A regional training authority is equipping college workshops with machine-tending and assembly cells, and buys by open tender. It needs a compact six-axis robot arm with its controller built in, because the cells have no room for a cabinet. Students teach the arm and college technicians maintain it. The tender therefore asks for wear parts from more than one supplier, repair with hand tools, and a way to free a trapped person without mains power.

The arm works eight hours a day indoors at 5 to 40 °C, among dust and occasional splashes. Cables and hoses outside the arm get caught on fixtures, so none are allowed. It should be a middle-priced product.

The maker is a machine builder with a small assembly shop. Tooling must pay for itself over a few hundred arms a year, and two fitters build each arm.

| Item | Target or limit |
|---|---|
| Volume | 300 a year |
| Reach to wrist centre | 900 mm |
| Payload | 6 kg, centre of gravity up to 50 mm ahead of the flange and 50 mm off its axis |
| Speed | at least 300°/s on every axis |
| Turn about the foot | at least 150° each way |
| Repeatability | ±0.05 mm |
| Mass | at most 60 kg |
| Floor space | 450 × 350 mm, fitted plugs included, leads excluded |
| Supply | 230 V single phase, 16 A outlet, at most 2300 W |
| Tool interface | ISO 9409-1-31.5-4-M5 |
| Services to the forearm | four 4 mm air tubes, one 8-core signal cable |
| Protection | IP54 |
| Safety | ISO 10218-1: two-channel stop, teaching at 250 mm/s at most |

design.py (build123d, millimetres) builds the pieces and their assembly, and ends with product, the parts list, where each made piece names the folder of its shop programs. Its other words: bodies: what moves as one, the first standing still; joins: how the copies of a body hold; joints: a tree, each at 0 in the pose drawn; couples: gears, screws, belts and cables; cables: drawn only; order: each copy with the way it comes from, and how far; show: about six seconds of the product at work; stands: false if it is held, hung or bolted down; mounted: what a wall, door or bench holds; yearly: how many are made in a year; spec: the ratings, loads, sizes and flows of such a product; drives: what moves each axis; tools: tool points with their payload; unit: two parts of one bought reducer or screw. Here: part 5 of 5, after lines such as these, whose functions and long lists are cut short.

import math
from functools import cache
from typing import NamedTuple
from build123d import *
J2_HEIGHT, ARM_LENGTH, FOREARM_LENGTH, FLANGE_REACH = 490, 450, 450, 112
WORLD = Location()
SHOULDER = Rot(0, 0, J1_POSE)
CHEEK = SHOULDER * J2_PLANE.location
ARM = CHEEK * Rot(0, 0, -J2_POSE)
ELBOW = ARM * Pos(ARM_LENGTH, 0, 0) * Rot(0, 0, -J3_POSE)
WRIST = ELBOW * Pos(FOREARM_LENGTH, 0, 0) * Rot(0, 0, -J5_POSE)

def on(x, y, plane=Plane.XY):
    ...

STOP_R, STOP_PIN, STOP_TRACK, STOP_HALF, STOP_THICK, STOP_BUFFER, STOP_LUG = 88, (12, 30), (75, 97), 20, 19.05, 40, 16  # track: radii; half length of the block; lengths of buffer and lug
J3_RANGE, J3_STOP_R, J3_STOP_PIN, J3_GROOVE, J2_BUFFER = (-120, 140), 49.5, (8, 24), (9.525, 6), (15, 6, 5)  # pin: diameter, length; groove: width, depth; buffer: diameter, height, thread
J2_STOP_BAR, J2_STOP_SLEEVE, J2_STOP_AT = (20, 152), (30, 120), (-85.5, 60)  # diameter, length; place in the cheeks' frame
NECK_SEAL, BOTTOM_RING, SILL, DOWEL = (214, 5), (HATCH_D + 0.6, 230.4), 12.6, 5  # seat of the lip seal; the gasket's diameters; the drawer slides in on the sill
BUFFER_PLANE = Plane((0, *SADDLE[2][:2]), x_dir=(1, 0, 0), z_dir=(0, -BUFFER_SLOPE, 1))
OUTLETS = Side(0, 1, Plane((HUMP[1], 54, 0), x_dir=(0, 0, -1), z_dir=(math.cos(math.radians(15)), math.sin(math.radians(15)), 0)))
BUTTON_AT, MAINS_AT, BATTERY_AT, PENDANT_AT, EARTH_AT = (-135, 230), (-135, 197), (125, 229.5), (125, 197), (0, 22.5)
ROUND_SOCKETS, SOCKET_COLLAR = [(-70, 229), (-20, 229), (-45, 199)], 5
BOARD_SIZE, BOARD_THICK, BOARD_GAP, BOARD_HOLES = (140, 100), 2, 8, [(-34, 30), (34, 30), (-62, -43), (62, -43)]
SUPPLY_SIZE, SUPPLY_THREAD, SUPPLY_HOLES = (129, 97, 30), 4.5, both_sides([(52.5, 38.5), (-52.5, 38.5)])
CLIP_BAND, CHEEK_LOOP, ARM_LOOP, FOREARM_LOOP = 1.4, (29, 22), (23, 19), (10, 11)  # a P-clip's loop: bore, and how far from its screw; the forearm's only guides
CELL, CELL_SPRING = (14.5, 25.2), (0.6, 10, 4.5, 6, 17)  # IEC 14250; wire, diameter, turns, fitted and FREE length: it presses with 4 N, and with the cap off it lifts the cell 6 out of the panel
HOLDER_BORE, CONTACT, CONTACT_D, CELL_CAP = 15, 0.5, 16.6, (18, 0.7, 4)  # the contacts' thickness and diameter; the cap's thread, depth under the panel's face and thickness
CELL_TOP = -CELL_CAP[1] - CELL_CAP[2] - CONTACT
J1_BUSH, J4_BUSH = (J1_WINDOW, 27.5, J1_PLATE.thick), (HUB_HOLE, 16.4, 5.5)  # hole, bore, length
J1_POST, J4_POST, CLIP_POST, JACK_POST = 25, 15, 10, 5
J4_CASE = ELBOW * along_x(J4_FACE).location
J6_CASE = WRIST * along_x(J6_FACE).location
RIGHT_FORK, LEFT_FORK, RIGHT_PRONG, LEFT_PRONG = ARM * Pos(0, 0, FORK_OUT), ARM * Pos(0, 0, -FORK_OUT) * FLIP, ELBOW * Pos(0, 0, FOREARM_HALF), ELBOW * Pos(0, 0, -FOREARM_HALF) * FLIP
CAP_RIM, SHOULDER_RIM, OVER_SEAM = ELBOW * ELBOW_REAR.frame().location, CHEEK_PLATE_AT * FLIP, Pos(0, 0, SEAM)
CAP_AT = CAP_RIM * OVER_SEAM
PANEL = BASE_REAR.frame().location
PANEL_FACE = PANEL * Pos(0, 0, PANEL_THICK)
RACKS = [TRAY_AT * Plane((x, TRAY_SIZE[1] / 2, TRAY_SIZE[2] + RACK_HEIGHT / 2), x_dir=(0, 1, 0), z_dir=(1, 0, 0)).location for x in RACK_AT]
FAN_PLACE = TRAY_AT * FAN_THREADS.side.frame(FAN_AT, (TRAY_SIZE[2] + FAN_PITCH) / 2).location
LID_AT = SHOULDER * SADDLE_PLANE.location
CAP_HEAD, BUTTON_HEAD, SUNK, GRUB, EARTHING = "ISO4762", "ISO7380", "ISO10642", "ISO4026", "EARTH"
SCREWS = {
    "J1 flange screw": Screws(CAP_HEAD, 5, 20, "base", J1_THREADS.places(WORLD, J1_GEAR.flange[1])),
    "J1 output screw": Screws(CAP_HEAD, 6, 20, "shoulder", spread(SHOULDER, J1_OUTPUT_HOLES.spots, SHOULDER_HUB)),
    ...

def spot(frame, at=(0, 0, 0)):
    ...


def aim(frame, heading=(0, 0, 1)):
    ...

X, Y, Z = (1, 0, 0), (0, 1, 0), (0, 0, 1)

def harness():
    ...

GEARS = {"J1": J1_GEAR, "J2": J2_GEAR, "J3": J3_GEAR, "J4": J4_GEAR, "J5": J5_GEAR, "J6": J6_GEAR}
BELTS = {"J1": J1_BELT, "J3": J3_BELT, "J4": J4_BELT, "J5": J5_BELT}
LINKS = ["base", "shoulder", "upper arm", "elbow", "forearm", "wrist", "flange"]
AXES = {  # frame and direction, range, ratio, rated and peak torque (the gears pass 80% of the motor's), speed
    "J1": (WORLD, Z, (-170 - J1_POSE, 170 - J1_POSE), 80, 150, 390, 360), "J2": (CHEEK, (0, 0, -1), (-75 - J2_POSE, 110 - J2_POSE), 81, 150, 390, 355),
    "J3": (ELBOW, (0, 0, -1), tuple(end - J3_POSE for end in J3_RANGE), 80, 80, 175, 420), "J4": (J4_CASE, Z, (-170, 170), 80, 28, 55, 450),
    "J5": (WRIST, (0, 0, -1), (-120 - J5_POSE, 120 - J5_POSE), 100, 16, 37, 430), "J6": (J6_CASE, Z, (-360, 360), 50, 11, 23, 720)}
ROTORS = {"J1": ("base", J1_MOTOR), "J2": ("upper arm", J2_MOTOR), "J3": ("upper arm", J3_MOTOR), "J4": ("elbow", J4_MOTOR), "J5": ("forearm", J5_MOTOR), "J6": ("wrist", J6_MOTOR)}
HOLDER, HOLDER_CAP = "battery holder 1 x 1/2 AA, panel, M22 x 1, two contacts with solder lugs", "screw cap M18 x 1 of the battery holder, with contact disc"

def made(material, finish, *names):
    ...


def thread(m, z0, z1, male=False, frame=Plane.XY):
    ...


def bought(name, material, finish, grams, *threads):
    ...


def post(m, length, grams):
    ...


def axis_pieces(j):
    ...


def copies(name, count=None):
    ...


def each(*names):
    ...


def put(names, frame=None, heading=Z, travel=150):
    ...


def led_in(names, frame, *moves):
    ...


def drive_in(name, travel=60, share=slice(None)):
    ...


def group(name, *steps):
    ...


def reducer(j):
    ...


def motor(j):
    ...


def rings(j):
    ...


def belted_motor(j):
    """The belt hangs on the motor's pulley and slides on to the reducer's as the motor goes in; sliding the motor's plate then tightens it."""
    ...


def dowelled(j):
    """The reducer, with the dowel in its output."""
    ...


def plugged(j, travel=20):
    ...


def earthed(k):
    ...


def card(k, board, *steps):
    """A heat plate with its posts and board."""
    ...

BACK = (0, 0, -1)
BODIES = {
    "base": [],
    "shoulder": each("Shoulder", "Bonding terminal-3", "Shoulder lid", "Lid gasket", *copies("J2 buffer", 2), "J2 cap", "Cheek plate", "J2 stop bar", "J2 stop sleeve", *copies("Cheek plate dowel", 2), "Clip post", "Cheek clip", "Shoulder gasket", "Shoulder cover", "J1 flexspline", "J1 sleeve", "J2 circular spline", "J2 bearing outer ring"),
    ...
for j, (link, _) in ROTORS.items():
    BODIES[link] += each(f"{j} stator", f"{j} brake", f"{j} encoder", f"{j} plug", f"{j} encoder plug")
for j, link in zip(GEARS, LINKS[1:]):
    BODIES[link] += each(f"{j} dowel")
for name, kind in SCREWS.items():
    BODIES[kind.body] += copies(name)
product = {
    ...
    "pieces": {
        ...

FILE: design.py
        **made("steel C45", "blackened steel", "J3 stub", "J5 stub"), **made("stainless steel 303", "stainless steel", "Tool flange"), **made("acetal (POM)", "white plastic", "J1 sleeve", "J4 sleeve"),
        **made("FR4", "green plastic", "Drive board", "Power board", "Control board"), **made("FR4", "white plastic", "Lamp board"),
        **{name: piece for j in GEARS for name, piece in axis_pieces(j).items()},
        **{name: {"bought": f"{kind.standard} {'M' * (kind.standard != 'TAPPING')}{kind.m}x{kind.length}"} for name, kind in SCREWS.items()},
        **{name: bought(f"earthing screw M{kind.m} x {kind.length}, socket head, with captive toothed washer", "steel", "zinc steel", kind.m - 2, thread(kind.m, 0, -kind.length, True)) for name, kind in SCREWS.items() if kind.standard == EARTHING},
        "Tray screw": {"bought": "ISO7380 M4x20", "finish": "blackened steel"}, "Sill screw": {"bought": "ISO10642 M3x16", "finish": "blackened steel"}, "Battery lid screw": {"bought": "ISO7380 M3x6", "finish": "blackened steel"}, "Cheek plate dowel": {"bought": "ISO2338 5x16"}, "Panel dowel": {"bought": "ISO2338 5x12"},
        "J1 stop pin": bought("hardened dowel pin ISO 8734, {} x {}".format(*STOP_PIN), "steel", "ground steel", 26), "J3 stop pin": bought("hardened pull dowel ISO 8735, {} x {}".format(*J3_STOP_PIN), "steel", "ground steel", 8, thread(5, 0, 8)),
        "J2 stop bar": bought("hard-chromed steel shaft {} x {}".format(*J2_STOP_BAR), "steel", "ground steel", 375), "J2 stop sleeve": bought(f"polyurethane tube 90 Shore A, {J2_STOP_BAR[0]} x {J2_STOP_SLEEVE[0]}, cut to {J2_STOP_SLEEVE[1]}", "TPU", "yellow plastic", 57),
        "J1 buffer": bought("polyurethane buffer 90 Shore A, cut from bar 22 x 19", "TPU", "yellow plastic", 20), "J3 pad": bought("polyurethane pad 90 Shore A, cut from half-round cord 9.5", "TPU", "yellow plastic", 0.3),
        "J2 buffer": bought("rubber buffer {} x {}, stud M{}".format(*J2_BUFFER), "rubber NBR", "black rubber", 3, thread(J2_BUFFER[2], 0, -8, True)), "Neck seal": bought(f"axial lip seal for bore {NECK_SEAL[0]}", "rubber NBR", "black rubber", 22),
        **{f"{j} bush": bought(f"split cable grommet for hole {bush[0]}", "rubber NBR", "black rubber", grams) for j, bush, grams in (("J1", J1_BUSH, 9), ("J4", J4_BUSH, 6))},
        "J1 post": post(5, J1_POST, 11), "J4 post": post(3, J4_POST, 3.3), "Clip post": post(4, CLIP_POST, 3.5), "Board post": post(3, BOARD_GAP, 1.8), "Jack post": post(3, JACK_POST, 1.2),
        **{name: bought(f"nylon cable clamp, loop {loop[0]:g} mm, for M4", "PA6", "black plastic", round(0.5 + loop[0] / 16, 1)) for name, loop in (("Cheek clip", CHEEK_LOOP), ("Arm clip", ARM_LOOP), ("Forearm clip", FOREARM_LOOP))},
        "Blanking plug": bought("rubber blanking plug 52", "rubber", "#e9ecf5 plastic", 13), "Bonding terminal": bought("earth ring terminal M5, 2.5 mm2", "copper", "tin", 0.9),
        "Air union": bought("push-in bulkhead union M12 x 1, 4 mm tube, 10 bar", "brass", "nickel", 14, thread(12, 0, -9, True)), "Air outlet": bought("compact push-in fitting M5, 4 mm tube, with a barb behind, 10 bar", "brass", "nickel", 3, thread(5, 0, -5, True)),
        "User socket": bought("circular connector M8 A, 8 pins, panel, 30 V, 1.5 A", "brass", "nickel", 5, thread(8, 0, -5, True)),
        "Round socket": bought("circular connector M12, 8 pins, panel, M14 x 1, 30 V, 2 A", "brass", "black plastic", 16, thread(14, 0, -9, True), thread(12, SOCKET_COLLAR, 0.3)),
        **{name: bought(kind, "PA6", "black plastic", 1.5, thread(12, SOCKET_COLLAR, 1, True)) for name, kind in (("Socket cap", "screw cap M12"), ("Bridging cap", "screw cap M12 that bridges the cell's stop button and leaves its door open"))},
        "Serial plug": bought("D-sub connector DE-9, male, solder cups", "steel", "nickel", 7), "IO socket": bought("D-sub connector DE-9, female, solder cups", "steel", "blackened steel", 7),
        "Mains socket": bought("square-flange mains connector, 4 pins, 250 V 16 A", "zinc", "nickel", 35) | {"inside": "#f3ead2 plastic"},
        "Pendant socket": bought("circular connector M23, 19 pins, panel, M20 x 1, 60 V, 3 A", "brass", "nickel", 30, thread(20, 0, -9, True), thread(23, 2, 11, True)), "Bridging plug": bought("bridging plug M23 for the pendant's stop button and mode key, with pull tab", "PA66", "white plastic", 12, thread(23, 3, 11)),
        "Button body": bought("screw-in push button switch M16 x 1, latching, 24 V 3 A", "stainless steel 304", "stainless steel", 14, thread(16, 0, -9, True)), "Button": bought("screw-in push button switch M16 x 1, latching, 24 V 3 A", "stainless steel 304", "white plastic", 2),
        "Battery holder": bought(HOLDER, "PA66", "black plastic", 7, thread(22, 0, -9, True), thread(CELL_CAP[0], 0, CELL_TOP)), "Plus contact": bought(HOLDER, "brass", "nickel", 0.6), "Minus contact": bought(HOLDER, "brass", "nickel", 1.6),
        "Battery cap": bought(HOLDER_CAP, "PA66", "black plastic", 1.1, thread(CELL_CAP[0], -CELL_CAP[1], CELL_TOP + CONTACT, True)), "Cap contact": bought(HOLDER_CAP, "brass", "nickel", 0.9),
        "Battery": bought("primary cell 1/2 AA, lithium thionyl chloride, 3.6 V 1.2 Ah", "steel", "purple plastic", 9),
        "Earth screw": bought("knurled thumb screw M4 x 8, flat head 15", "brass", "nickel", 6, thread(4, 0, -8, True)), **{name: bought("earth ring terminal M4, 2.5 mm2", "copper", "tin", 0.8) for name in ("Earth terminal", "Link terminal")},
        "Battery spring": bought("battery contact coil spring, wire {}, diameter {}, free length {}".format(*CELL_SPRING[:2], CELL_SPRING[4]), "spring steel", "nickel", 0.3),
        "Line choke": bought("line choke 1.8 mH, 250 V 16 A, foot mount", "steel", "blackened steel", 1200), "Fan": bought("axial fan 24 V 2 W, 80 x 80 x 25", "PBT", "black plastic", 75),
        "Mains filter": bought("mains filter 250 V 16 A, chassis mount", "steel", "tin", 140), "Braking resistor": bought("braking resistor 47 ohm 100 W, aluminium housed, with thermal switch", "aluminium", "aluminium", 170),
        "Supply": bought("enclosed power supply 24 V 108 W, 4.5 A, 129 x 97 x 30", "aluminium", "aluminium", 340, *(thread(3, 0, SUPPLY_THREAD, frame=on(*at)) for at in SUPPLY_HOLES)),
        "Power module": bought("three-phase IGBT module STGIPS14K60, 600 V 14 A", "epoxy", "black plastic", 14), "Rectifier": bought("bridge rectifier GBJ2506, 600 V 25 A", "epoxy", "black plastic", 7)},
    "bodies": BODIES,
    "joins": [
        *(each(f"{j} bearing {ring} ring", seat) + ["press"] for j, ring, seat in (("J2", "inner", "Upper arm"), ("J3", "outer", "Elbow housing"), ("J5", "outer", "Wrist body"))),
        *(each(f"{j} dowel", f"{j} flexspline") + ["press"] for j in GEARS), *(each(f"{j} {plug}", f"{j} encoder") + ["snap"] for j in GEARS for plug in ("plug", "encoder plug")),
        *(each(piece, seat) + ["press"] for piece, seat in (("J1 stop pin", "J1 stop block"), ("J3 stop pin", "Upper arm"), ("J2 stop bar", "Cheek plate"), ("J2 stop sleeve", "J2 stop bar"), ("Neck seal", "Base"), ("J1 bush", "J1 motor plate"), ("J4 bush", "Forearm"), ("Panel dowel-1", "Base"), ("Panel dowel-2", "Base"))),
        *([buffer, "J1 stop block-1", "glue"] for buffer in copies("J1 buffer", 2)), ["J1 stop block-1", "Base-1", "rests"], *([pad, "Elbow housing-1", "glue"] for pad in copies("J3 pad", 2)),
        *([dowel, "Shoulder-1", "press"] for dowel in copies("Cheek plate dowel", 2)), ["Blanking plug-1", "Forearm-1", "press"],
        ["Light ring-1", "Elbow cap-1", "glue"], ["Centre disc-1", "Light ring-1", "glue"], *([sign, "Rear panel-1", "glue"] for sign in each("Rating plate", "Warning plate", "Notice plate")),
        *([module, f"Drive board-{k // 2 + 1}", "solder"] for k, module in enumerate(copies("Power module", 6))), ["Rectifier-1", "Power board-1", "solder"]],
    "joints": [
        *({"name": j, "type": "hinge", "on": LINKS[k], "moves": LINKS[k + 1], "at": spot(frame), "axis": aim(frame, axis), "range": [round(end, 1) for end in ends]} for k, (j, (frame, axis, ends, *_)) in enumerate(AXES.items())),
        *({"name": f"{j} input", "type": "hinge", "on": ROTORS[j][0], "moves": f"{j} input", "at": spot(AXES[j][0]), "axis": aim(*AXES[j][:2])} for j in BELTS),
        *({"name": f"{j} rotor", "type": "hinge", "on": link, "moves": f"{j} rotor", "at": spot(frame), "axis": aim(*AXES[j][:2])} for j, (link, frame) in ROTORS.items()),
        {"name": "button", "type": "slide", "on": "base", "moves": "button", "at": spot(PANEL_FACE, (*BUTTON_AT, 0)), "axis": aim(PANEL_FACE, BACK), "range": [0, 2]}],
    "couples": [
        *({"follows": f"{j} {'input' if j in BELTS else 'rotor'}", "drive": j, "ratio": -AXES[j][3], "between": each(f"{j} wave generator", f"{j} flexspline"), "unit": True} for j in GEARS),
        *({"follows": f"{j} rotor", "drive": f"{j} input", "between": each(f"{j} motor pulley", f"{j} pulley"), "belt": f"{j} belt-1"} for j in BELTS)],
    "drives": [{"joint": j, "by": each(f"{j} stator", f"{j} rotor"), "rated": rated, "peak": peak, "speed": speed, "brake": True} for j, (*_, rated, peak, speed) in AXES.items()],
    "tools": [{"on": "Tool flange-1", "at": spot(WRIST, (FLANGE_REACH, 0, 0)), "payload_kg": 6}],
    "cables": harness(),
    "order": [
        put("Base"), put(copies("Panel dowel", 2), PANEL, Z, 30),
        group("J1 gear", *dowelled("J1"), put("J1 pulley", WORLD, BACK, 40), drive_in("J1 pulley screw"), put(copies("J1 post", 4), WORLD, BACK, 40)),
        put("@J1 gear", WORLD, Z, 100), drive_in("J1 flange screw"), put(copies("Bonding terminal", 2), WORLD, BACK, 300), drive_in("Base earth screw", 300), drive_in("Zero hole screw"),
        belted_motor("J1"), led_in("@J1 motor", WORLD, (0, 0, -36), (0, -300, 0)), drive_in("J1 plate screw", 250), put("J1 bush", WORLD, BACK, 250), *plugged("J1", 120), put("J1 sleeve", WORLD),
        group("J1 stop", put("J1 stop block"), put("J1 stop pin", WORLD, Z, 40), put("J1 buffer-1", WORLD, Z, 30), put("J1 buffer-2", WORLD, Z, 30)), put("@J1 stop", WORLD, Z, 60), put("Neck seal", WORLD, Z, 40),
        group("shoulder", put("Shoulder"), drive_in("J1 stop screw"), led_in("Bonding terminal-3", SHOULDER, (0, 0, 5), (-34, 0, 0), (0, 0, 280)), drive_in("Shoulder earth screw", 280), put(copies("Cheek plate dowel", 2), CHEEK, BACK, 80),
              put(copies("J2 buffer", 2), SHOULDER * BUFFER_PLANE.location, Z, 40)),
        put("@shoulder", WORLD), drive_in("J1 output screw", 280), put("Lid gasket", LID_AT, Z, 220), put("Shoulder lid", LID_AT, Z, 220), drive_in("Lid screw", 220),
        group("J2 gear", *dowelled("J2")), put("@J2 gear", CHEEK), drive_in("J2 flange screw"),
        put("Upper arm", CHEEK, BACK, 260), drive_in("J2 output screw", 200), put(motor("J2"), CHEEK, BACK, 220), drive_in("J2 motor screw", 200), drive_in("J2 shaft screw"),
        put("J2 cap", CHEEK), drive_in("J2 cap screw"), put(rings("J2"), CHEEK, BACK), group("cheek plate", put("Cheek plate"), put("J2 stop bar", CHEEK, Z, 40), put("J2 stop sleeve", CHEEK)), put("@cheek plate", CHEEK, BACK, 200), drive_in("Cheek plate screw"), *plugged("J2", 60),
        group("elbow", put("Elbow housing"), put(rings("J3"), ELBOW, BACK), put(copies("J3 pad", 2), ELBOW, BACK, 20), drive_in("Pad screw"), drive_in("Drain screw"),
              led_in("Link terminal-2", ELBOW, (0, 0, -10), (22, 0, 0), (0, 0, -120)), drive_in("Elbow earth screw", 120)),
        put("@elbow", ARM, X, 200), group("J3 gear", *dowelled("J3")), put("@J3 gear", ARM), drive_in("J3 flange screw"), drive_in("J3 output screw", 180), put("J3 stub", ARM, BACK), drive_in("J3 stub screw"), put("J3 stop pin", ARM, BACK, 40),
        put("J3 pulley", ARM), drive_in("J3 pulley screw", 100), belted_motor("J3"), put("@J3 motor", ARM, Z, 170), drive_in("J3 plate screw"), *plugged("J3", 80), put("Link terminal-1", ARM, BACK, 30), drive_in("Arm earth screw"),
        group("J4 gear", *dowelled("J4"), put("J4 pulley", J4_CASE, BACK, 40), drive_in("J4 pulley screw"), put(copies("J4 post", 3), J4_CASE, BACK, 40)),
        put("@J4 gear", J4_CASE), drive_in("J4 flange screw"), belted_motor("J4"), put("@J4 motor", J4_CASE, BACK, 170), drive_in("J4 plate screw", 140),
        *(led_in(plug, ELBOW, (0, 8, 0), (-60, 0, 0)) for plug in ("J4 plug", "J4 encoder plug")), put("J4 sleeve", J4_CASE),
        put("Forearm", J4_CASE), drive_in("J4 output screw", 420), led_in("J4 bush", ELBOW, (90, 0, 0), (0, 0, -90)), put("Blanking plug", J4_CASE), put([*copies("Air outlet", 4), "User socket"], ELBOW * OUTLETS.plane.location),
        group("wrist", put("Wrist body"), put(rings("J5"), WRIST, BACK), drive_in("Wrist screw")),
        put("@wrist", ELBOW, X), group("J5 gear", *dowelled("J5")), put("@J5 gear", ELBOW), drive_in("J5 flange screw"), drive_in("J5 output screw", 120),
        group("J6 unit", put("J6 adapter"), put(motor("J6"), J6_CASE, BACK, 40), drive_in("J6 motor screw", 100), put(reducer("J6"), J6_CASE, Z, 40), drive_in("J6 shaft screw"), put("J6 dowel", J6_CASE, Z, 20)),
        put("@J6 unit", J6_CASE), drive_in("J6 flange screw"), put("Tool flange", J6_CASE), drive_in("Tool flange screw"), *plugged("J6", 60), put("J5 stub", ELBOW, BACK), drive_in("J5 stub screw"),
        put("J5 pulley", ELBOW), drive_in("J5 pulley screw"), belted_motor("J5"), put("@J5 motor", ELBOW), drive_in("J5 plate screw"),
        *(led_in(plug, ELBOW, (-8, 0, 0), (0, 0, -80)) for plug in ("J5 plug", "J5 encoder plug")), put("Link terminal-3", ELBOW, BACK, 30), drive_in("Forearm earth screw"),
        put("Clip post", CHEEK, BACK), put("Cheek clip", CHEEK, BACK), drive_in("Cheek clip screw"), put("Arm clip", ARM, BACK), drive_in("Arm clip screw"), put("Forearm clip", ELBOW, BACK), drive_in("Forearm clip screw"),
        *(step for k in range(3) for step in (
            group(f"drive {k + 1}", put(f"Drive board-{k + 1}"), put(copies("Power module", 6)[2 * k:2 * k + 2], RACKS[k], BACK, 20)), card(k, f"@drive {k + 1}", *earthed(k)))),
        group("power", put("Power board"), put("Rectifier", RACKS[3], BACK, 20)), card(3, "@power", *earthed(3)), card(4, "Control board", put("Supply", RACKS[4], BACK, 20), drive_in("Supply screw", 20)),
        group("drawer", put("Tray"), *(step for k in range(5) for step in (put(f"@card {k + 1}", WORLD), drive_in("Heat plate screw", 30, slice(2 * k, 2 * k + 2)), *([drive_in("Module screw", 20, slice(4 * k, 4 * k + 4))] if k < 3 else [drive_in("Rectifier screw", 20)] * (k == 3)))),
              put("Line choke", WORLD), drive_in("Choke screw", 100), put("Fan", FAN_PLACE, Z, 40), drive_in("Fan screw")),
        group("panel", put("Rear panel"), put(["Button body", "Button"], PANEL), put(["Battery holder", "Plus contact", "Minus contact"], PANEL), put(["Mains socket", "Pendant socket", "Earth screw", *copies("Air union", 4), *copies("Round socket", 3), *copies("Serial plug", 2), *copies("IO socket", 2)], PANEL),
              drive_in("Mains socket screw"), put(copies("Jack post", 8), PANEL), put(["Mains filter", "Braking resistor", *copies("Earth terminal", 3)], PANEL, BACK), drive_in("Filter screw"), drive_in("Earth stud screw"),
              put(["Rating plate", "Warning plate", "Notice plate"], PANEL), put("@drawer", PANEL, BACK), drive_in("Tray screw")),
        put("Panel gasket", PANEL), put("@panel", PANEL, Z, 230), drive_in("Panel screw"), drive_in("Sill screw"), put("Battery spring", PANEL), put("Battery", PANEL), put(["Battery cap", "Cap contact"], PANEL),
        put("Battery lid", PANEL), drive_in("Battery lid screw"), put(["Bridging plug", "Bridging cap", *copies("Socket cap", 2)], PANEL),
        put("Bottom gasket", WORLD, BACK), put("Bottom plate", WORLD, BACK), drive_in("Bottom plate screw"),
        put("Shoulder gasket", SHOULDER_RIM), put("Shoulder cover", SHOULDER_RIM), drive_in("Shoulder cover screw"),
        put("Arm gasket-1", RIGHT_FORK), put("Right arm cover", RIGHT_FORK), drive_in("Right arm cover screw"), put("Arm gasket-2", LEFT_FORK), put("Left arm cover", LEFT_FORK), drive_in("Left arm cover screw"),
        put("Forearm gasket-1", RIGHT_PRONG), put("Forearm cover-1", RIGHT_PRONG), drive_in("Right forearm cover screw"), drive_in("Right tip screw"),
        put("Forearm gasket-2", LEFT_PRONG), put("Forearm cover-2", LEFT_PRONG), drive_in("Left forearm cover screw"), drive_in("Left tip screw"),
        group("cap", put("Elbow cap"), put("Light ring", CAP_AT), put("Centre disc", CAP_AT), put("Lamp board", CAP_AT, BACK), drive_in("Lamp board screw")),
        put("Cap gasket", CAP_AT), put("@cap", CAP_AT), drive_in("Elbow cap screw")],
    "show": [
        {"light": True, "seconds": 0.3}, {"move": {"J1": -85, "J2": -15, "J3": 5, "J5": -21, "J6": -85}, "seconds": 1.2}, {"move": {"J2": 18, "J3": 0, "J5": -49}, "seconds": 0.7},
        {"move": {"J2": -30, "J3": -8, "J4": 90, "J5": -30}, "seconds": 0.9}, {"move": {"J1": 90, "J2": -15, "J3": 5, "J4": 0, "J5": -21, "J6": 280}, "seconds": 1.6},
        {"move": {"J2": 18, "J3": 0, "J5": -49}, "seconds": 0.7}, {"move": {"J1": 0, "J2": 0, "J3": 0, "J5": 0, "J6": 0}, "seconds": 1.2}],
    "stands": False, "mounted": ["Base-1"],
    "spec": {"grams": 51000, "volts": 230, "watts": 2300}}
